We sell printed metal pens to companies that give them to clients and staff. We need a refillable twist-action ballpoint pen that feels solid, does not slip in damp fingers, and goes in a shirt pocket without inking it. The grip must look like metal yet show three accent colours. The barrel carries the customer's logo. The user changes the refill without tools.

We plan 100,000 pens a year. This is a middle-priced pen: cost matters, but a rattle or a flimsy twist would lose the order.

The maker is a general pen factory. It turns, presses, moulds, die-casts, coils springs, works tube, plates, anodises, lacquers, engraves, prints and assembles, and buys refills, seals and small hardware from stockists.

| Need | Target or limit |
|---|---|
| Overall length | at most 150 mm |
| Across the grip, over any raised pattern | 11 to 16 mm |
| Mass with refill | 25 to 45 g |
| Refill | ISO 12757 format G2: 98 to 99 mm long, up to 6.0 mm across; front section 2.5 mm across, 23.2 mm long |
| Point when writing | 2 to 4 mm out |
| Point when stowed | at least 0.5 mm inside |
| Twist, hidden to writing | at most 180°, at 10 to 40 N·mm |
| Forced twist at either end | 0.3 N·m |
| Push on the point | 15 N without retracting |
| Pull between the halves | 50 N |
| Clip | at least 1.5 N on thin cloth; takes a 1.5 mm hem without a set |
| Unbroken print area | 35 × 6 mm |
| Temperature | −10 to 60 °C |

The designer's answer:

**How far the point must travel**

The refill sets most of this pen. It varies by 1 mm in length, and I locate it from its rear end, so that 1 mm appears at the point. Adding 0.5 mm hidden and 2 mm showing gives 3.5 mm as the least stroke. I take 4 mm. With a 98.4 mm refill the point rests 1.35 mm inside the mouth and comes 2.65 mm out. At 1.2 mm inside, a 99 mm refill would be hidden by 0.6 mm, but by an estimated 0.45 mm if every piece also scattered the wrong way, which misses the 0.5 mm. So the nose is 0.15 mm longer at the mouth.

The other cases are a 15 N push on the point, a 50 N pull between the halves, and a user who forces the twist to 0.3 N·m at either end.

**Where the pen turns**

The refill's rear end lies 99.75 mm from the mouth. The turning half needs a long bearing, or the tail wobbles. If I put 25 mm of bearing between the refill and the twist mechanism, with the same tail behind it, the pen grows from 134 to about 159 mm, past the limit. So the bearing goes around the refill, and the whole rear half turns, with its seam 76 mm from the mouth. That leaves one 44 mm barrel for the logo, with its underside free of the clip.

A guide sleeve, fixed in the front half, carries two lands of 9.95 mm in a 10 mm bore. Over a 25 mm span the 0.05 mm of clearance tilts the rear half by 0.002 rad, about 0.1 mm at the tail. The O-ring steadies it, but whether that is enough stays open.

**Screw or cam**

A plain screw is the simple way to push the refill. At the full 180° it needs an 8 mm lead, which on a 7 mm mean diameter is a 20° slope. Greased, with friction near 0.1, a 15 N push turns it back with 15 × 3.5 × tan 14° = 13 N·mm. The lightest twist allowed is 10 N·mm, so such a screw could let the point sink. It also gives no click.

I use a face cam with two tracks, half a turn apart. A 1.5 mm steel pin crosses the follower behind the refill, slides in two straight slots of the guide sleeve, and rides both tracks. The ramps take 100° of a 130° twist. At the end the pin passes a crest 0.25 mm high and drops into a seat, where writing force pushes it deeper. A tooth beyond the seat stops the turn. At 15 N each seat carries 7.5 N on roughly 0.9 × 1.5 mm, about 6 MPa, which is light for acetal.

The return spring has 12 coils of 0.3 mm stainless wire, 3.6 mm outside, at about 0.16 N/mm. It gives 0.5 N retracted and 1.15 N extended. On the ramps that is at most about 4 N·mm of twist, too light to feel good, so an 8 × 1 mm O-ring in the rear land adds the drag. The groove leaves 0.825 mm for the 1 mm cord, a squeeze of 17 %.

**What holds the halves together**

An E-clip on the guide sleeve's neck stops the cam from moving back, so it takes both the writing force and the pull. The cam is pressed 0.1 mm tight into the upper barrel. Acetal creeps, more so in a hot car, so I don't trust the press alone: two barbs snap into a groove of the barrel, and a dog on the cam lies on a flat of the tail cap.

The guide sleeve is die-cast zinc. At 0.3 N·m the pin pushes each slot wall with 300 / (2 × 2.4) = 62 N on about 0.8 × 1.5 mm, some 50 MPa. That is too near the yield of a plastic, but easy for zinc. Casting also gives the slots for nothing. The lands, neck and grooves are then turned in one chucking.

**Metal to the eye, soft to the fingers**

A rubber sleeve over the grip would hide the metal. Separate dots glued into holes would mean two million dots a year. Instead, four moulded TPE rings each carry five dots, which pop out through holes in a chromed brass tube. Teal, orange, yellow and teal give the three colours. The dots stand 0.7 mm proud, so over them the 12.5 mm grip fills a 13.9 mm circle. A core fills the rings, so no dot can be pushed in.

**Weight**

The core holds about 2.1 cm³. In brass it would weigh 18 g, in ABS 2 g, and that difference alone would take the pen past 45 g. So the core is ABS, moulded, with a chased thread; its flange shows as a chromed band. The two barrels hold 1.9 cm³: 16 g in brass, 5 g in aluminium. They are cut from drawn 6061 tube, reamed in one chucking and satin anodised. The nose is turned from brass bar and chromed, which keeps weight near the point. It screws on the core with M9 × 0.75, six turns, and clamps the grip tube. The tail cap is chromed ABS.

**The clip**

The clip comes from a progressive die in 0.5 mm C45 strip. Its leaf is 4.2 mm wide and works over 31 mm, so it has about 0.88 N/mm. I form the arch 8° further than it sits, a little over 2 mm at the foot, which presses with about 1.8 N. Opened another 2 mm, the root sees 3.6 × 31 / 0.175 = about 640 MPa. Soft steel would take a set, so the leaf is hardened and tempered to about 48 HRC, where it yields at some 1,300 MPa. Chroming can embrittle steel that hard, so the clip must be baked straight after plating. The two tabs stay soft, because they are clinched inside the barrel.

**Bought parts and assembly**

I buy the refill, the 1.5 × 8 mm dowel, the 3.2 mm E-clip and the O-ring.

1. Fold the rings into the grip tube, push the core through them from the rear, and bond on the lower barrel.
2. Clinch the clip in the upper barrel, and bond in the tail cap.
3. Fit O-ring, follower and pin to the guide sleeve, grease, then add cam and E-clip.
4. Press the upper barrel over the cam until the barbs snap in, with the clip in line with the dog.
5. Bond the guide sleeve into the lower barrel, with both barrels in one V-block.
6. Add refill and spring from the front, and screw on the nose.

Bonded seats have 0.1 mm on the diameter for epoxy, so no metal press fit stretches the thin barrels.

**Check against the brief**

The model below does not yet have the cord limits I ask for under twist torque, nor a key for the grip tube; both hold up its release.

| Target | Verdict |
|---|---|
| Length | met: 134.3 mm |
| Across the grip | met: 12.5 mm, and a 13.9 mm circle over the dots |
| Mass | met: 37 g |
| Refill | met: narrowest bore 6.2 mm, mouth 2.6 mm; changed by unscrewing the nose |
| Point out | to be checked on the first pens: about 2.25 to 3.25 mm across the refill lengths, and the pieces' scatter comes off that |
| Point hidden | met: 0.75 mm with a 99 mm refill, and an estimated 0.75 − 0.15 = 0.6 mm if every piece also scatters the wrong way. The shortest refill still shows 2.25 − 0.15 = 2.1 mm with the same scatter. That scatter must still be measured on the first pens, as either end can bear only 0.75 − 0.5 = 2.25 − 2 = 0.25 mm |
| Twist angle | met: 130° |
| Twist torque | missed with the thinnest O-ring cord, at an estimated 8 N·mm; otherwise I estimate 13 to 31 N·mm greased, still to be tested. The O-rings must be sorted to a closer cord tolerance, whose limits I have to find by trying thin and thick cords; a shallower groove would tighten the thickest too, and the stiff end can gain only 9 N·mm |
| Forced twist | open: the grip tube needs a key to the core; the cam's stops and dog are to be tested |
| Push on the point | met: the seat holds the pin, at 6 MPa where acetal yields near 60 MPa |
| Pull | to be tested: I estimate 85 N on the barbs alone |
| Clip | met: about 1.8 N, and 2 mm of lift without a set |
| Print area | met: 44 mm barrel, at least 33 mm around, of which the clip takes 6.7 mm |
| Temperature | to be tested, mainly the cam's press fit and the epoxy |
| Damp fingers | to be tried with wet hands: 20 soft dots stand 0.7 mm proud; if they slip, the TPE must be softer or the dots larger |
| Rattle | to be tried by shaking the first pens; if they rattle, the lands or the refill's bore need a closer fit |
| Cost | not costed: pieces, tools and assembly must be priced at 100,000 a year before release |

The forced twist has three weak places. The pin will probably dent the cam's stops by some 0.02 mm, which does no harm. The dog's small land on the ABS cap is good for ordinary twisting, but 0.3 N·m needs the press fit as well, so I test that after hot storage. The grip tube is held against turning by the nose's clamp: 300 / (0.2 × 6) = 250 N for the full torque. That takes about 0.2 × 250 × 9 = 450 N·mm on the nose, more than I can count on from a user's fingers after a refill change. So the tube must be keyed to the core's band.

The clip's tip has a 28° ramp for cloth, but a rigid, square 2 mm edge meets its round front and needs a thumb under the clip. The bonded halves cannot be taken apart for repair. With the nose off, only the refill, its spring and the grip tube with its rings come free, so the user must keep the tube in place while changing the refill.

design.py (build123d, millimetres) builds the pieces and their assembly, and ends with product, the parts list, where each made piece names the folder of its shop programs. Its other words: bodies: what moves as one, the first standing still; joins: how the copies of a body hold; joints: a tree, each at 0 in the pose drawn; holds_by: the pair that keeps a setting, or hand, or load; lifted: off the floor for this move; stops: copies that meet at the end of a range; followers: pushed along until they touch; springs: their two ends; order: each copy with the way it comes from, and how far; show: about six seconds of the product at work; set: formed after fitting; limbs: a latch, tab or flap that bends as part of its piece; yearly: how many are made in a year; spec: the ratings, loads, sizes and flows of such a product.

FILE: design.py
"""Twist-action metal ballpoint pen with a dotted grip. The pen lies along x, its mouth at x = 0; turning the rear half brings the point out."""
from math import degrees, hypot, radians, sqrt, tan

from build123d import *


# Body, from the front
BODY_D = 12.5
NOSE_L, SHELL_L, BAND_L, LOWER_L, UPPER_L, CAP_L = 22.15, 33, 1.5, 19.5, 44, 14
TWIST_GAP = 0.15
MOUTH_D, POINT_BORE = 3.2, 2.6
TAIL_D, CAP_END_D, CAP_ROUND = 10.7, 9.7, 1.5
EDGE = 0.1  # broken edge at each seam
SHELL_X = NOSE_L
BAND_X = SHELL_X + SHELL_L
LOWER_X = BAND_X + BAND_L
JOINT_X = LOWER_X + LOWER_L
UPPER_X = JOINT_X + TWIST_GAP
CAP_X = UPPER_X + UPPER_L

# Fits, on the diameter
PRESS, BOND = 0.1, 0.1  # acetal in aluminium, and room for epoxy
RUN, RUN_PLASTIC, SLIP = 0.05, 0.2, 0.15
LEAD_L, LEAD = 0.5, 0.3  # lead-in of a spigot
THREAD_D, PITCH, TAP_DRILL = 9, 0.75, 8.3  # M9 x 0.75 between nose and core, six turns
THREAD_ROOT = THREAD_D - 1.4 * PITCH
DRILL_POINT, DRAFT, DIE_DRAFT = 140, 0.6, 1.2

# Grip
DOT_DS = (3.8, 3.4, 3.0, 2.4)
DOT_FIRST, DOT_PITCH, DOT_PROUD, DOT_CROWN, DOT_ROUND = 6, 6.3, 0.7, 10, 0.5
DOT_ROWS = 5
DOT_XS = [DOT_FIRST + i * DOT_PITCH for i in range(len(DOT_DS))]
BAND_ROUND = 0.3
SHELL_T, RING_W, RING_T = 0.4, 6.2, 0.7
SHELL_BORE = BODY_D - 2 * SHELL_T
RING_BORE = SHELL_BORE - 2 * RING_T
NOSE_SPIGOT_L, NOSE_THREAD_L, NOSE_ROOM_X = 1.5, 6, 13.15
CORE_X, CORE_THREAD_L, CORE_CONE_L, CORE_STEP_L = 19.15, 5, 1.2, 4.5
SEAT_D, SEAT_L, HOLLOW_D = 11.5, 9.6, 9.2  # bore of the lower barrel, length bonded at each end, and hollow of the two spigots in it
WEB = 0.8  # wall behind a hollow

# Refill to ISO 12757 format G2, and its return spring
REFILL_L, REFILL_D, FRONT_L, FRONT_D = 98.4, 5.8, 23.2, 2.5
BALL_D, POINT_L, PLUG_L, PLUG_D = 1, 2.5, 8, 5.4
RECESS, STROKE, REFILL_BORE = 1.35, 4, 6.2
SPRING_WIRE, SPRING_D, SPRING_COILS, SPRING_FREE, SPRING_L = 0.3, 3.6, 12, 18, 15
SPRING_BORE = 4
SPRING_X = RECESS + FRONT_L - SPRING_L

# The upper barrel turns on two lands of the guide sleeve; an O-ring 8 x 1 in the rear one gives the drag
JOURNAL_D, LAND_L, WAIST_D = 10, 5.5, 8.5
ORING_BORE, ORING_CORD = 8, 1
GROOVE_X, GROOVE_W, GROOVE_D = 97.65, 1.5, 8.35

# Twist mechanism; tracks, slots, lands and O-ring run in silicone grease
TWIST, RAMP_FROM, RAMP_TO, DETENT, DETENT_FLANK = 130, 8, 108, 0.25, 25
PIN_D, PIN_L, SLOT_W, SLOT_SPARE = 1.5, 8, 1.7, 0.55  # dowel ISO 2338
CAM_X, CAM_L, TRACK_D, TOOTH_H, TRACK_ROUND = 102.15, 8.6, 8.5, 1.4, 0.2
DOG_L, DOG_D, DOG_BORE, DOG_Z = 2.4, 9.2, 7.4, 1.7  # the cam's dog, which lies on the flat of the tail cap
BARB_D, BARB_L, BARB_LAND, BARB_FROM, BARB_ARC = 10.6, 1.1, 0.3, 25, 30  # two barbs on the cam's thin front wall
CATCH_D, CATCH_W, CATCH_PLAY = 10.7, 1.5, 0.25  # their groove in the upper barrel
END_PLAY = 0.2  # of the cam before it is pressed in; the return spring takes it up
NECK_D, NECK_BORE, STUB_D, STUB_L = 5.6, 4, 5, 1
ECLIP_GROOVE, ECLIP_D, ECLIP_T, ECLIP_PLAY = 3.2, 7, 0.6, 0.05  # E-clip DIN 6799
FOLLOWER_L, HEAD_L, POCKET_W = 9.6, 1, 1.4
GUIDE_X = LOWER_X + SEAT_L
FOLLOWER_X = RECESS + REFILL_L
PIN_X = CAM_X + TOOTH_H + STROKE
CAM_D, CAM_FLOOR = JOURNAL_D + PRESS, TOOTH_H + STROKE + PIN_D / 2
NECK_X, ECLIP_X = CAM_X - END_PLAY - GUIDE_X, CAM_X + CAM_L - GUIDE_X
GUIDE_SLOT = (PIN_X - STROKE - SLOT_SPARE - GUIDE_X, PIN_X + SLOT_SPARE - GUIDE_X)

# Inside of the upper barrel and tail cap
UPPER_BORE, SINK_D, SINK_ANGLE = 9.5, 10.8, 60  # the countersink leads the O-ring in
CAP_SEAT_L, CAP_COLLAR_L, CAP_BORE, CAP_END_T = 9.3, 1.6, 7.4, 1.3

# Clip; its x = 0 is the rear end of the upper barrel
CLIP_W, CLIP_TIP_W, CLIP_TIP_L = 4.2, 2.6, 5
CLIP_T = 0.5
ROOT_L, ROOT_SLOPE, ARCH_R, ARCH_ANGLE = 7.5, 5, 170, 7
ROOT_FLAT, TIP_FLAT = 5, 8  # straight strip at each end of the arch, which the die holds
RAMP_SLOPE, RAMP_L, TAIL_SLOPE, TAIL_L = 28, 2.2, 50, 2.4  # underside of the tip, where cloth goes in and comes out
CLIP_PRELOAD, CLIP_OPENS = 8, 3.6  # degrees that the arch is formed further than it sits, and that cloth lifts it
TAB_X, TAB_W, TAB_L = -4.5, 4.6, 1.3  # middle, width and clinched length of each wing's tab
TAB_SLOT_W, TAB_BITE = 1, 0.3  # the tab's corners are driven so far into the slot's round ends
BEND_R, CORNER_R = 1.5 * CLIP_T, 0.5 * CLIP_T
FOLD_R = BEND_R + CLIP_T
ROOT_W = CLIP_W + 2 * FOLD_R
WING_Y = ROOT_W / 2 - CLIP_T
TAB_SLOT_Y = ROOT_W / 2 - sqrt((TAB_SLOT_W / 2) ** 2 - TAB_BITE**2)
TAB_SLOT = [UPPER_L + TAB_X + side * (TAB_W / 2 - TAB_BITE) for side in (-1, 1)]


def arc_radius(length, d0, d1):
    """Radius of the arc that leaves a cylinder d0 tangentially and narrows to d1."""
    drop = (d0 - d1) / 2
    return (length**2 + drop**2) / (2 * drop)


def cone(d0, d1=0):
    """Depth of a drill's point between two diameters."""
    return (d0 - d1) / 2 / tan(radians(DRILL_POINT / 2))


def draft(length, angle=DRAFT):
    """What a moulded diameter changes by over a length."""
    return 2 * length * tan(radians(angle))


NOSE_ARC = arc_radius(NOSE_L - EDGE, BODY_D, MOUTH_D)
UPPER_ARC = arc_radius(UPPER_L - EDGE, BODY_D, TAIL_D)


def barrel_z(x, y=0):
    """Height of the upper barrel's skin, x from its rear end."""
    r = BODY_D / 2 - UPPER_ARC + sqrt(UPPER_ARC**2 - (UPPER_L - EDGE + x) ** 2)
    return sqrt(r**2 - y**2)


# Outlines of the round pieces, as rows of (x, diameter)
NOSE_END = NOSE_L + NOSE_SPIGOT_L
NOSE_SPIGOT = [(NOSE_L - EDGE, BODY_D), (NOSE_L, BODY_D - 2 * EDGE), (NOSE_L, SHELL_BORE - SLIP),
               (NOSE_END - LEAD_L, SHELL_BORE - SLIP), (NOSE_END, SHELL_BORE - SLIP - LEAD)]
NOSE_INSIDE = [(0, POINT_BORE), (SPRING_X, POINT_BORE), (SPRING_X, SPRING_BORE),
               (NOSE_ROOM_X - cone(TAP_DRILL, SPRING_BORE), SPRING_BORE), (NOSE_ROOM_X, TAP_DRILL),
               (NOSE_END - NOSE_THREAD_L, TAP_DRILL), (NOSE_END - NOSE_THREAD_L, THREAD_D), (NOSE_END, THREAD_D)]

CORE_BAND, CORE_SEAT, CORE_L = BAND_X - CORE_X, LOWER_X - CORE_X, GUIDE_X - CORE_X
CORE_STEP = CORE_BAND - CORE_STEP_L
CORE_OUTSIDE = [(0, THREAD_ROOT), ((THREAD_D - THREAD_ROOT) / 2, THREAD_D), (CORE_THREAD_L + PITCH, THREAD_D),
                (CORE_THREAD_L + PITCH + CORE_CONE_L, RING_BORE - RUN), (CORE_STEP, RING_BORE - RUN),
                (CORE_STEP + CORE_CONE_L, SHELL_BORE - SLIP), (CORE_BAND, SHELL_BORE - SLIP), (CORE_BAND, BODY_D), (CORE_SEAT, BODY_D),
                (CORE_SEAT, SEAT_D - BOND), (CORE_L - LEAD_L, SEAT_D - BOND), (CORE_L, SEAT_D - BOND - LEAD)]
CORE_INSIDE = [(0, REFILL_BORE), (CORE_STEP, REFILL_BORE + draft(CORE_STEP)), (CORE_SEAT, HOLLOW_D - draft(SEAT_L)), (CORE_L, HOLLOW_D)]

LAND_D, ECLIP_END = JOURNAL_D - RUN, ECLIP_X + ECLIP_T
GUIDE_L, ROOM_END, BORE_END = ECLIP_END + STUB_L, NECK_X - WEB, ECLIP_X - ECLIP_PLAY - WEB
GUIDE_SEAT = [(0, SEAT_D - BOND - LEAD), (LEAD_L, SEAT_D - BOND), (SEAT_L, SEAT_D - BOND)]
GUIDE_LANDS = [(SEAT_L, LAND_D), (SEAT_L + LAND_L, LAND_D), (SEAT_L + LAND_L + WEB, WAIST_D),
               (NECK_X - LAND_L - WEB, WAIST_D), (NECK_X - LAND_L, LAND_D), (NECK_X - LEAD, LAND_D), (NECK_X, LAND_D - LEAD)]
GUIDE_NECK = [(NECK_X, NECK_D), (ECLIP_X, NECK_D), (ECLIP_X, STUB_D), (GUIDE_L, STUB_D)]
GUIDE_INSIDE = [(0, HOLLOW_D), (SEAT_L - 2 * WEB, HOLLOW_D - draft(SEAT_L, DIE_DRAFT)), (SEAT_L, REFILL_BORE + draft(ROOM_END - SEAT_L, DIE_DRAFT)),
                (ROOM_END, REFILL_BORE), (ROOM_END, NECK_BORE + draft(BORE_END - ROOM_END)), (BORE_END, NECK_BORE), (BORE_END, 0), (GUIDE_L, 0)]

CAM_END = CAM_X + CAM_L - UPPER_X
CATCH_X = CAM_X - CATCH_PLAY - UPPER_X
CATCH_END = CATCH_X + CATCH_W
UPPER_INSIDE = [(0, SINK_D), ((SINK_D - JOURNAL_D) / 2 / tan(radians(SINK_ANGLE / 2)), JOURNAL_D),
                (CATCH_X, JOURNAL_D), (CATCH_X, CATCH_D), (CATCH_END, CATCH_D), (CATCH_END, JOURNAL_D),
                (CAM_END, JOURNAL_D), (CAM_END, UPPER_BORE), (UPPER_L, UPPER_BORE)]

CAP_END = CAP_SEAT_L + CAP_L
CAP_OUTSIDE = [(0, UPPER_BORE - BOND - draft(CAP_SEAT_L)), (CAP_SEAT_L, UPPER_BORE - BOND), (CAP_SEAT_L, TAIL_D), (CAP_END, CAP_END_D), (CAP_END, 0)]
CAP_INSIDE = [(0, CAP_BORE), (CAP_END - CAP_END_T, CAP_BORE - draft(CAP_END)), (CAP_END - CAP_END_T, 0)]

# The clip's outer face from the side, as rows of (straight, radius, angle): arch, rounded tip, and the foot that touches the barrel
CLIP_BENDS = [(ROOT_L + ROOT_FLAT, ARCH_R, ARCH_ANGLE), (TIP_FLAT, FOLD_R, 180 + ROOT_SLOPE - ARCH_ANGLE - RAMP_SLOPE),
              (RAMP_L, FOLD_R, RAMP_SLOPE + TAIL_SLOPE)]
UP_ROOT = Vector(-1, 0).rotate(Axis.Z, -ROOT_SLOPE)


def clip_line(inset=0):
    """The edges of a layer of the strip, so far under its outer face."""
    edges, point, way = [], UP_ROOT.rotate(Axis.Z, 90) * inset, UP_ROOT
    for length, radius, angle in CLIP_BENDS:
        edges += [Line(point, point + way * length).edge(), JernArc(point + way * length, way, radius - inset, angle).edge()]
        point, way = edges[-1] @ 1, edges[-1] % 1
    return edges + [Line(point, point + way * TAIL_L).edge()]


LEAF_ROOT = UP_ROOT * (ROOT_L + CLIP_T)
TIP, FOOT = clip_line()[3::2]
ROOT_Z = barrel_z(FOOT.arc_center.X) + FOLD_R - FOOT.arc_center.Y
TIP_X, CLIP_FRONT = (TIP @ 0).X + EDGE, TIP.arc_center.X - FOLD_R
ROOT_PLANE = Plane((0, 0, ROOT_Z), x_dir=(0, -1, 0), z_dir=(UP_ROOT.X, 0, UP_ROOT.Y))
TAB_Z = sqrt((UPPER_BORE / 2) ** 2 - (ROOT_W / 2) ** 2)
TAB_FRONT, TAB_REAR = TAB_X - TAB_W / 2, TAB_X + TAB_W / 2
WING_FOOT = [(0, barrel_z(0, WING_Y)), (TAB_REAR, barrel_z(TAB_REAR, WING_Y)), (TAB_REAR, TAB_Z - TAB_L), (TAB_FRONT, TAB_Z - TAB_L),
             (TAB_FRONT, barrel_z(TAB_FRONT, WING_Y)), (-ROOT_L - 1, barrel_z(-ROOT_L - 1, WING_Y))]

AXIS_Z = 6.5


def radii(rows):
    return [(x, d / 2) for x, d in rows]


def half_section(outside, inside):
    Polygon(*radii(outside + inside[::-1]), align=None)


def sleeve(length):
    """Outside of a plain length of the body, with broken edges."""
    return [(0, BODY_D - 2 * EDGE), (EDGE, BODY_D), (length - EDGE, BODY_D), (length, BODY_D - 2 * EDGE)]


def dot_planes(x):
    """A plane for each row of dots, its normal pointing outward; the first row is on top."""
    return [Plane(Pos(x, 0, 0) * Rot(360 * row / DOT_ROWS, 0, 0)) for row in range(DOT_ROWS)]


def make_nose():
    with BuildPart() as nose:
        with BuildSketch():
            with BuildLine():
                RadiusArc((0, MOUTH_D / 2), radii(NOSE_SPIGOT)[0], NOSE_ARC)
                Polyline(radii(NOSE_SPIGOT + NOSE_INSIDE[::-1] + [(0, MOUTH_D)]))
            make_face()
        revolve(axis=Axis.X)
    return nose.part


def make_grip_shell():
    """Slips on the core's step; the nose clamps it against the band, and the dots key it to their rings."""
    with BuildPart() as shell:
        with BuildSketch():
            half_section(sleeve(SHELL_L), [(0, SHELL_BORE), (SHELL_L, SHELL_BORE)])
        revolve(axis=Axis.X)
        for x, d in zip(DOT_XS, DOT_DS):
            with BuildSketch(*dot_planes(x)):
                Circle(d / 2)
            extrude(amount=BODY_D, mode=Mode.SUBTRACT)
    return shell.part


def make_dot_ring(d):
    """A thin soft band that folds to enter the shell, with one dot for each row; x = 0 is its middle."""
    with BuildPart() as dot:
        with BuildSketch(Plane.XZ) as section:
            with Locations((0, BODY_D / 2 + DOT_PROUD - DOT_CROWN)):
                Circle(DOT_CROWN)
            with Locations((0, THREAD_D / 2)):
                Rectangle(d / 2, BODY_D, align=Align.MIN, mode=Mode.INTERSECT)
            fillet(section.vertices().group_by(Axis.X)[-1].sort_by(Axis.Y)[-1], DOT_ROUND)
        revolve(axis=Axis.Z)
    with BuildPart() as ring:
        with BuildSketch(Plane.YZ):
            Circle(SHELL_BORE / 2)
        extrude(amount=RING_W / 2, both=True)
        with Locations(*dot_planes(0)):
            add(dot.part)
        with BuildSketch(Plane.YZ):
            Circle(RING_BORE / 2)
        extrude(amount=RING_W / 2, both=True, mode=Mode.SUBTRACT)
    return ring.part


def make_grip_core():
    """Backs the dot rings and joins nose and lower barrel; its flange is the narrow band behind the grip."""
    with BuildPart() as core:
        with BuildSketch() as section:
            half_section(CORE_OUTSIDE, CORE_INSIDE)
            fillet(section.vertices().group_by(Axis.Y)[-1].sort_by(Axis.X)[0], BAND_ROUND)
        revolve(axis=Axis.X)
    return core.part


def make_lower_barrel():
    with BuildPart() as barrel:
        with BuildSketch():
            half_section(sleeve(LOWER_L), [(0, SEAT_D), (LOWER_L, SEAT_D)])
        revolve(axis=Axis.X)
    return barrel.part


def guide_slot():
    with BuildSketch() as slot, Locations((sum(GUIDE_SLOT) / 2, 0)):
        SlotCenterToCenter(GUIDE_SLOT[1] - GUIDE_SLOT[0], SLOT_W)
    return slot.sketch


def make_guide_sleeve():
    """Bonded in the lower barrel, against the core. It carries the rear half and keeps the pin from turning."""
    with BuildPart() as guide:
        with BuildSketch():
            half_section(GUIDE_SEAT + GUIDE_LANDS + GUIDE_NECK, GUIDE_INSIDE)
            for end, width, size in ((GROOVE_X + GROOVE_W - GUIDE_X, GROOVE_W, GROOVE_D), (ECLIP_END, ECLIP_T + ECLIP_PLAY, ECLIP_GROOVE)):
                with Locations((end, size / 2)):
                    Rectangle(width, NECK_D, align=(Align.MAX, Align.MIN), mode=Mode.SUBTRACT)
        revolve(axis=Axis.X)
        extrude(guide_slot(), amount=NECK_D, both=True, mode=Mode.SUBTRACT)
    return guide.part


def make_follower():
    """Pushes the refill. Its cross pin rides on the cam, whose wall keeps the pin in."""
    stem_d = NECK_BORE - RUN_PLASTIC
    with BuildPart() as follower:
        with BuildSketch():
            half_section([(0, REFILL_D), (HEAD_L, REFILL_D), (HEAD_L, stem_d), (FOLLOWER_L - LEAD_L, stem_d), (FOLLOWER_L, stem_d - 2 * LEAD)],
                         [(0, 0), (FOLLOWER_L, 0)])
        revolve(axis=Axis.X)
        with Locations((PIN_X - FOLLOWER_X, 0, 0)):
            Hole((PIN_D + SLIP) / 2)
        pocket_l = PIN_X - FOLLOWER_X - PIN_D / 2 - 2 * HEAD_L
        with BuildSketch(Plane.XY.offset(HEAD_L / 2)), Locations((HEAD_L + EDGE + pocket_l / 2, 0)):
            SlotOverall(pocket_l, POCKET_W)
        pocket = extrude(amount=stem_d / 2, mode=Mode.SUBTRACT)
        mirror(pocket, about=Plane.XY, mode=Mode.SUBTRACT)
    return follower.part


def make_cam():
    """Along z from its front face. Two tracks, half a turn apart: rest, helical ramp, crest, detent seat and stop tooth.
    It is pressed into the upper barrel until two barbs snap into a groove, and a dog at its rear keys it to the tail cap."""
    floor, crest = CAM_FLOOR, TOOTH_H + PIN_D / 2 - DETENT
    inner, width, rise = NECK_BORE / 2, (CAM_D - NECK_BORE) / 2, floor - crest
    with BuildPart() as track:
        for start, end, depth in ((0, RAMP_FROM, floor), (RAMP_TO, TWIST, crest)):
            with BuildSketch(Plane.XZ.rotated((0, 0, start - RAMP_TO))), Locations((inner, depth)):
                Rectangle(width, CAM_L, align=(Align.MIN, Align.MAX))
            revolve(axis=Axis.Z, revolution_arc=end - start)
        with BuildLine() as ramp:
            Helix(rise * 360 / (RAMP_TO - RAMP_FROM), rise, inner, center=(0, 0, crest), lefthand=True)
        with BuildSketch(Plane.XZ), Locations((inner, crest)):
            Rectangle(width, CAM_L, align=(Align.MIN, Align.MAX))
        sweep(path=ramp.line, is_frenet=True)
        for angle, z, flank in ((0, TOOTH_H + STROKE, 90 - DRAFT), (TWIST, TOOTH_H, DETENT_FLANK)):
            leave = Vector(0, z) + Vector(0, PIN_D / 2).rotate(Axis.Z, flank)
            with BuildSketch(Plane.YZ.rotated((0, 0, angle - RAMP_TO)).offset(inner)):
                Polygon((leave.X, 0), ((PIN_D + draft(z)) / 2, 0), (PIN_D / 2, z), leave, leave - Vector(PIN_D, 0).rotate(Axis.Z, flank) / 2, align=None)
                with Locations((0, z)):
                    Circle(PIN_D / 2)
            extrude(amount=width)
    with BuildPart() as barb:
        with BuildSketch(Plane.XZ):
            Polygon((JOURNAL_D / 2, 0), (BARB_D / 2, 0), (BARB_D / 2, BARB_LAND), (JOURNAL_D / 2, BARB_L), align=None)
        revolve(axis=Axis.Z, revolution_arc=BARB_ARC)
    with BuildPart() as cam:
        with BuildSketch():
            Circle((TRACK_D + CAM_D) / 4)
        extrude(amount=CAM_L)
        with PolarLocations(0, 2, start_angle=RAMP_TO):
            add(track.part, mode=Mode.SUBTRACT)
        with BuildSketch(Plane.XZ):
            Polygon(((TRACK_D + draft(floor)) / 2, 0), (CAM_D / 2, 0), (CAM_D / 2, CAM_L - LEAD_L), ((CAM_D - LEAD) / 2, CAM_L),
                    (TRACK_D / 2, CAM_L), (TRACK_D / 2, floor), align=None)
        revolve(axis=Axis.Z)
        along_wall = cam.edges().filter_by(lambda e: all(abs(hypot((e @ t).X, (e @ t).Y) - TRACK_D / 2) < EDGE for t in (0, 1)))
        fillet(along_wall.filter_by_position(Axis.Z, EDGE, floor + EDGE), TRACK_ROUND)
        with PolarLocations(0, 2, start_angle=BARB_FROM):
            add(barb.part)
        with BuildSketch(Plane.XY.offset(CAM_L)):
            Circle(DOG_D / 2)
            Circle(DOG_BORE / 2, mode=Mode.SUBTRACT)
            split(bisect_by=Plane.YZ.offset(-DOG_Z), keep=Keep.BOTTOM)
        extrude(amount=DOG_L, taper=DRAFT)
        chamfer(cam.edges().group_by(Axis.Z)[-1].filter_by(GeomType.LINE), LEAD_L)
        with BuildSketch():
            Circle((NECK_D + RUN_PLASTIC + PRESS + draft(CAM_L)) / 2)
        extrude(amount=CAM_L, taper=DRAFT, mode=Mode.SUBTRACT)
    return cam.part

def make_upper_barrel():
    """One reamed bore runs on the guide sleeve's lands and grips the cam; a groove in it catches the cam's barbs."""
    with BuildPart() as barrel:
        with BuildSketch():
            with BuildLine():
                RadiusArc((EDGE, BODY_D / 2), (UPPER_L, TAIL_D / 2), UPPER_ARC)
                Polyline(radii([(EDGE, BODY_D), (0, BODY_D - 2 * EDGE), *UPPER_INSIDE, (UPPER_L, TAIL_D)]))
            make_face()
        revolve(axis=Axis.X)
        with BuildSketch():
            with Locations(*[(sum(TAB_SLOT) / 2, side * TAB_SLOT_Y) for side in (1, -1)]):
                SlotCenterToCenter(TAB_SLOT[1] - TAB_SLOT[0], TAB_SLOT_W)
        extrude(amount=BODY_D, mode=Mode.SUBTRACT)
    return barrel.part

def make_tail_cap():
    """Bonded in the upper barrel. The flat on its spigot clears the clip's tabs and drives the cam's dog."""
    with BuildPart() as cap:
        with BuildSketch() as section:
            half_section(CAP_OUTSIDE, CAP_INSIDE)
            fillet(section.vertices().group_by(Axis.X)[-1].sort_by(Axis.Y)[-1], CAP_ROUND)
            fillet(section.vertices().sort_by_distance((CAP_END - CAP_END_T, CAP_BORE / 2))[0], CAP_ROUND / 3)
        revolve(axis=Axis.X)
        flat_l, flat_z = CAP_SEAT_L - CAP_COLLAR_L, DOG_Z - EDGE
        with BuildSketch(Plane.XZ):
            Polygon((0, flat_z), (flat_l, flat_z + draft(flat_l) / 2), (flat_l + draft(TAIL_D), TAIL_D), (0, TAIL_D), align=None)
        extrude(amount=TAIL_D, both=True, mode=Mode.SUBTRACT)
    return cap.part


def clip_side(stretch):
    """A stretch of the strip, seen from the side."""
    outer, inner = clip_line()[stretch], clip_line(CLIP_T)[stretch]
    with BuildSketch(Plane.XZ.shift_origin((0, 0, ROOT_Z))) as side:
        with BuildLine():
            add(outer + inner)
            Line(outer[0] @ 0, inner[0] @ 0)
            Line(outer[-1] @ 1, inner[-1] @ 1)
        make_face()
    return side.sketch


def make_clip(clinched=True):
    """An arched leaf with a closed, rounded tip. Two wings stand on the barrel; their tabs pass through it and are clinched against its bore."""
    with BuildPart() as root:
        with BuildSketch(ROOT_PLANE) as channel:
            Rectangle(ROOT_W, ROOT_Z + FOLD_R, align=(Align.CENTER, Align.MAX))
            fillet(channel.vertices().group_by(Axis.Y)[-1], FOLD_R)
            offset(amount=-CLIP_T, mode=Mode.SUBTRACT)
        extrude(amount=ROOT_L)
        with BuildSketch(Plane.XZ):
            Polygon((1, ROOT_Z + FOLD_R), (-ROOT_L - 1, ROOT_Z + FOLD_R), *WING_FOOT[::-1], align=None)
        extrude(amount=ROOT_W, both=True, mode=Mode.INTERSECT)
        if clinched:
            split(bisect_by=Plane.XY.offset(TAB_Z - CLIP_T / 2))
            with BuildSketch(Plane.YZ.offset(TAB_FRONT)):
                Circle(UPPER_BORE / 2)
                Circle(UPPER_BORE / 2 - CLIP_T, mode=Mode.SUBTRACT)
                reach = Vector(ROOT_W / 2, TAB_Z).rotate(Axis.Z, -degrees(2 * TAB_L / UPPER_BORE))
                Polygon(reach * WING_Y / reach.X, reach * 2, (WING_Y, ROOT_Z), align=None, mode=Mode.INTERSECT)
                mirror(about=Plane.YZ)
            extrude(amount=TAB_W)
    with BuildPart() as clip:
        extrude(clip_side(slice(3)), amount=CLIP_W / 2, both=True)
        with BuildSketch():
            with BuildLine():
                edge = Polyline((1, 0), (1, CLIP_W / 2), (TIP_X + CLIP_TIP_L, CLIP_W / 2))
                taper = TangentArc(edge @ 1, (TIP_X, CLIP_TIP_W / 2), tangent=(-1, 0))
                Polyline(taper @ 1, (TIP_X - 1, CLIP_TIP_W / 2), (TIP_X - 1, 0))
                mirror(about=Plane.XZ)
            make_face()
        extrude(amount=BODY_D, mode=Mode.INTERSECT)
        extrude(clip_side(slice(3, None)), amount=CLIP_TIP_W / 2, both=True)
        add(root.part)
    return clip.part


def make_spring():
    with BuildPart() as spring:
        with BuildSketch():
            Circle(SPRING_D / 2)
            Circle(SPRING_D / 2 - SPRING_WIRE, mode=Mode.SUBTRACT)
        extrude(amount=SPRING_L)
    return spring.part


def make_refill():
    with BuildPart() as refill:
        with BuildSketch():
            half_section([(BALL_D / 2, BALL_D), (POINT_L, FRONT_D), (FRONT_L, FRONT_D), (FRONT_L, REFILL_D), (REFILL_L - PLUG_L, REFILL_D),
                          (REFILL_L - PLUG_L, PLUG_D), (REFILL_L - LEAD_L, PLUG_D), (REFILL_L, PLUG_D - 2 * LEAD_L)],
                         [(BALL_D / 2, 0), (REFILL_L, 0)])
        revolve(axis=Axis.X)
        with Locations((BALL_D / 2, 0, 0)):
            Sphere(BALL_D / 2, rotation=(0, 90, 0))
    return refill.part


def make_pin():
    with BuildPart() as pin:
        Cylinder(PIN_D / 2, PIN_L, align=(Align.CENTER, Align.CENTER, Align.MIN))
        chamfer(pin.edges().filter_by(GeomType.CIRCLE), PIN_D / 10)
    return pin.part


def make_e_clip():
    """Open toward -x."""
    with BuildPart() as clip:
        with BuildSketch():
            Circle(ECLIP_D / 2)
            Circle(ECLIP_GROOVE / 2, mode=Mode.SUBTRACT)
            Polygon((0, 0), (-ECLIP_D, ECLIP_D / 2), (-ECLIP_D, -ECLIP_D / 2), align=None, mode=Mode.SUBTRACT)
            Rectangle(ECLIP_D, 0.85 * ECLIP_GROOVE, align=(Align.MAX, Align.CENTER), mode=Mode.SUBTRACT)
        extrude(amount=ECLIP_T)
    return clip.part


def make_o_ring():
    with BuildPart() as ring:
        Torus((ORING_BORE + ORING_CORD) / 2, ORING_CORD / 2)
    return ring.part


def on_axis(x, z=0):
    return [x, 0, AXIS_Z + z]


def at(x, z=0):
    return Pos(*on_axis(x, z))


def thread(male, start, end):
    return [{"male": male, "d": THREAD_D, "pitch": PITCH, "from": [start, 0, 0], "to": [end, 0, 0]}]


if __name__ == "__main__":
    rings = [at(SHELL_X + x) * make_dot_ring(d) for x, d in zip(DOT_XS, DOT_DS)]
    assembly = Compound(children=[
        at(0) * make_nose(),  # Nose-1
        at(SHELL_X) * make_grip_shell(),  # Grip shell-1
        rings[0],  # First dot ring-1
        rings[1],  # Second dot ring-1
        rings[2],  # Third dot ring-1
        rings[3],  # Fourth dot ring-1
        at(CORE_X) * make_grip_core(),  # Grip core-1
        at(LOWER_X) * make_lower_barrel(),  # Lower barrel-1
        at(GROOVE_X + GROOVE_W / 2) * Rot(0, 90, 0) * make_o_ring(),  # O-ring-1
        at(GUIDE_X) * make_guide_sleeve(),  # Guide sleeve-1
        at(FOLLOWER_X) * make_follower(),  # Follower-1
        at(PIN_X, -PIN_L / 2) * make_pin(),  # Cross pin-1
        at(CAM_X) * Rot(0, 90, 0) * make_cam(),  # Cam-1
        at(CAM_X + CAM_L) * Rot(0, 90, 0) * make_e_clip(),  # E-clip-1
        at(UPPER_X) * make_upper_barrel(),  # Upper barrel-1
        at(CAP_X) * make_clip(),  # Clip-1
        at(CAP_X - CAP_SEAT_L) * make_tail_cap(),  # Tail cap-1
        at(RECESS) * make_refill(),  # Refill-1
        at(SPRING_X) * Rot(0, 90, 0) * make_spring(),  # Spring-1
    ])

FRONT, REAR = [-1, 0, 0], [1, 0, 0]
product = {
    "name": "Twist ballpoint pen with dotted grip",
    "yearly": 100000,
    "pieces": {
        "Nose": {"folder": "nose", "material": "brass C360", "finish": "chrome", "threads": thread(False, NOSE_END, NOSE_END - NOSE_THREAD_L)},
        "Grip shell": {"folder": "grip_shell", "material": "brass C260", "finish": "chrome"},
        "First dot ring": {"folder": "dot_ring_1", "material": "TPE", "finish": "#1d6b78 plastic"},
        "Second dot ring": {"folder": "dot_ring_2", "material": "TPE", "finish": "#e3a020 plastic"},
        "Third dot ring": {"folder": "dot_ring_3", "material": "TPE", "finish": "#c9b832 plastic"},
        "Fourth dot ring": {"folder": "dot_ring_4", "material": "TPE", "finish": "#1d6b78 plastic"},
        "Grip core": {"folder": "grip_core", "material": "ABS", "finish": "chrome", "threads": thread(True, 0, CORE_THREAD_L)},
        "Lower barrel": {"folder": "lower_barrel", "material": "aluminium 6061-T6", "finish": "satin anodised aluminium"},
        "Guide sleeve": {"folder": "guide_sleeve", "material": "zinc", "finish": "zinc"},
        "Follower": {"folder": "follower", "material": "acetal (POM)", "finish": "white plastic"},
        "Cam": {"folder": "cam", "material": "acetal (POM)", "finish": "white plastic"},
        "Upper barrel": {"folder": "upper_barrel", "material": "aluminium 6061-T6", "finish": "satin anodised aluminium"},
        "Clip": {"folder": "clip", "material": "steel C45", "finish": "chrome", "set": True},
        "Tail cap": {"folder": "tail_cap", "material": "ABS", "finish": "chrome"},
        "Spring": {"folder": "spring", "material": "stainless steel 304", "finish": "stainless steel"},
        "Refill": {"bought": "ballpoint refill ISO 12757 G2, medium", "finish": "stainless steel", "material": "stainless steel 304", "grams": 4},
        "Cross pin": {"bought": f"ISO2338 {PIN_D}x{PIN_L}"},
        "E-clip": {"bought": f"DIN6799 {ECLIP_GROOVE}"},
        "O-ring": {"bought": f"ORING {ORING_BORE}x{ORING_CORD}"},
    },
    "bodies": {
        "front half": ["Grip core-1"],
        "rear half": ["Upper barrel-1", "Cam-1", "Clip-1", "Tail cap-1"],
        "follower": ["Follower-1", "Cross pin-1"],
        "refill": ["Refill-1"],
    },
    "joins": [
        ["Grip core-1", "Lower barrel-1", "glue"],
        ["Guide sleeve-1", "Lower barrel-1", "glue"],
        ["Cam-1", "Upper barrel-1", "press"],
        ["Cam-1", "Upper barrel-1", "snap"],
        ["Clip-1", "Upper barrel-1", "stake"],
        ["Tail cap-1", "Upper barrel-1", "glue"],
    ],
    "joints": [
        {"name": "twist", "type": "hinge", "on": "front half", "moves": "rear half", "at": on_axis(CAM_X), "axis": FRONT, "range": [0, TWIST],
         "holds_by": ["O-ring-1", "Upper barrel-1"], "lifted": True},
        {"name": "push", "type": "slide", "on": "front half", "moves": "follower", "at": on_axis(PIN_X), "axis": FRONT, "range": [0, STROKE + DETENT]},
        # The refill is also free to spin, and comes out at the front once the nose is off
        {"name": "point", "type": "slide", "on": "front half", "moves": "refill", "at": on_axis(RECESS), "axis": FRONT, "range": [0, STROKE + DETENT]},
    ],
    "stops": [{"joint": "twist", "at": angle, "between": ["Cam-1", "Cross pin-1"]} for angle in (0, TWIST)],
    "followers": [
        {"joint": "push", "between": ["Cross pin-1", "Cam-1"], "toward": -1},
        {"joint": "point", "between": ["Refill-1", "Follower-1"], "toward": -1},
    ],
    "limbs": [{"name": "leaf", "of": "Clip-1", "box": [[CLIP_FRONT - 1, -ROOT_W, 0], [LEAF_ROOT.X, ROOT_W, BODY_D]],
               "at": on_axis(CAP_X + LEAF_ROOT.X, ROOT_Z + LEAF_ROOT.Y - CLIP_T / 2), "axis": [0, 1, 0], "range": [0, CLIP_OPENS]}],
    "springs": [{"copy": "Spring-1", "from": ["front half", on_axis(SPRING_X)], "to": ["refill", on_axis(SPRING_X + SPRING_L)]}],
    "order": [
        {"put": ["Grip shell-1"]},
        # Each ring goes in from the nearer end, folded on a fork with a depth stop, and opens at its holes
        *[{"put": [f"{nth} dot ring-1"], "from": end, "travel": 20} for nth, end in (("Second", FRONT), ("First", FRONT), ("Third", REAR), ("Fourth", REAR))],
        {"put": ["Grip core-1"], "from": REAR, "travel": 40},
        {"put": ["Lower barrel-1"], "from": REAR, "travel": 12},
        {"group": "top", "steps": [
            {"put": ["Upper barrel-1"]},
            {"put": ["Clip-1"], "from": [0, 0, 1], "travel": 6},  # a round anvil in the bore turns its tabs over
            {"put": ["Tail cap-1"], "from": REAR, "travel": 12},
        ]},
        {"group": "mechanism", "steps": [
            {"put": ["Guide sleeve-1"]},
            {"put": ["O-ring-1"], "from": REAR, "travel": 20},
            {"put": ["Follower-1"], "from": FRONT, "travel": 45},
            {"put": ["Cross pin-1"], "from": [0, 0, 1], "travel": 12},
            {"put": ["Cam-1"], "from": REAR, "travel": 20},  # tracks, slots, lands and O-ring are greased first
            {"put": ["E-clip-1"], "from": [0, 0, -1], "travel": 10},
            {"put": ["@top"], "from": REAR, "travel": 40},  # pressed on with the clip in line with the dog, until the barbs snap in
        ]},
        {"put": ["@mechanism"], "from": REAR, "travel": 12},  # the epoxy sets with both barrels in one V-block
        {"put": ["Refill-1"], "from": FRONT, "travel": 90},
        {"put": ["Spring-1"], "from": FRONT, "travel": 30},
        {"put": ["Nose-1"], "from": FRONT, "travel": 30},  # screwed on until it clamps the shell
    ],
    "show": [
        {"move": {"twist": TWIST}, "seconds": 2},
        {"move": {"twist": TWIST}, "seconds": 1},
        {"move": {"twist": 0}, "seconds": 2},
        {"move": {"leaf": CLIP_OPENS}, "seconds": 0.6},
        {"move": {"leaf": 0}, "seconds": 0.4},
    ],
    "spec": {
        "size": [CAP_X + CAP_L, None, None],
        "grams": 37,
        "work": [{"drive": "twist", "by": "finger", "out": "point", "travel": STROKE}],
        # The point's load acts with the point out
        "loads": [{"on": "Refill-1", "newtons": 15, "way": REAR, "at": on_axis(RECESS)}, {"joint": "twist", "newton_metres": 0.3}],
    },
}
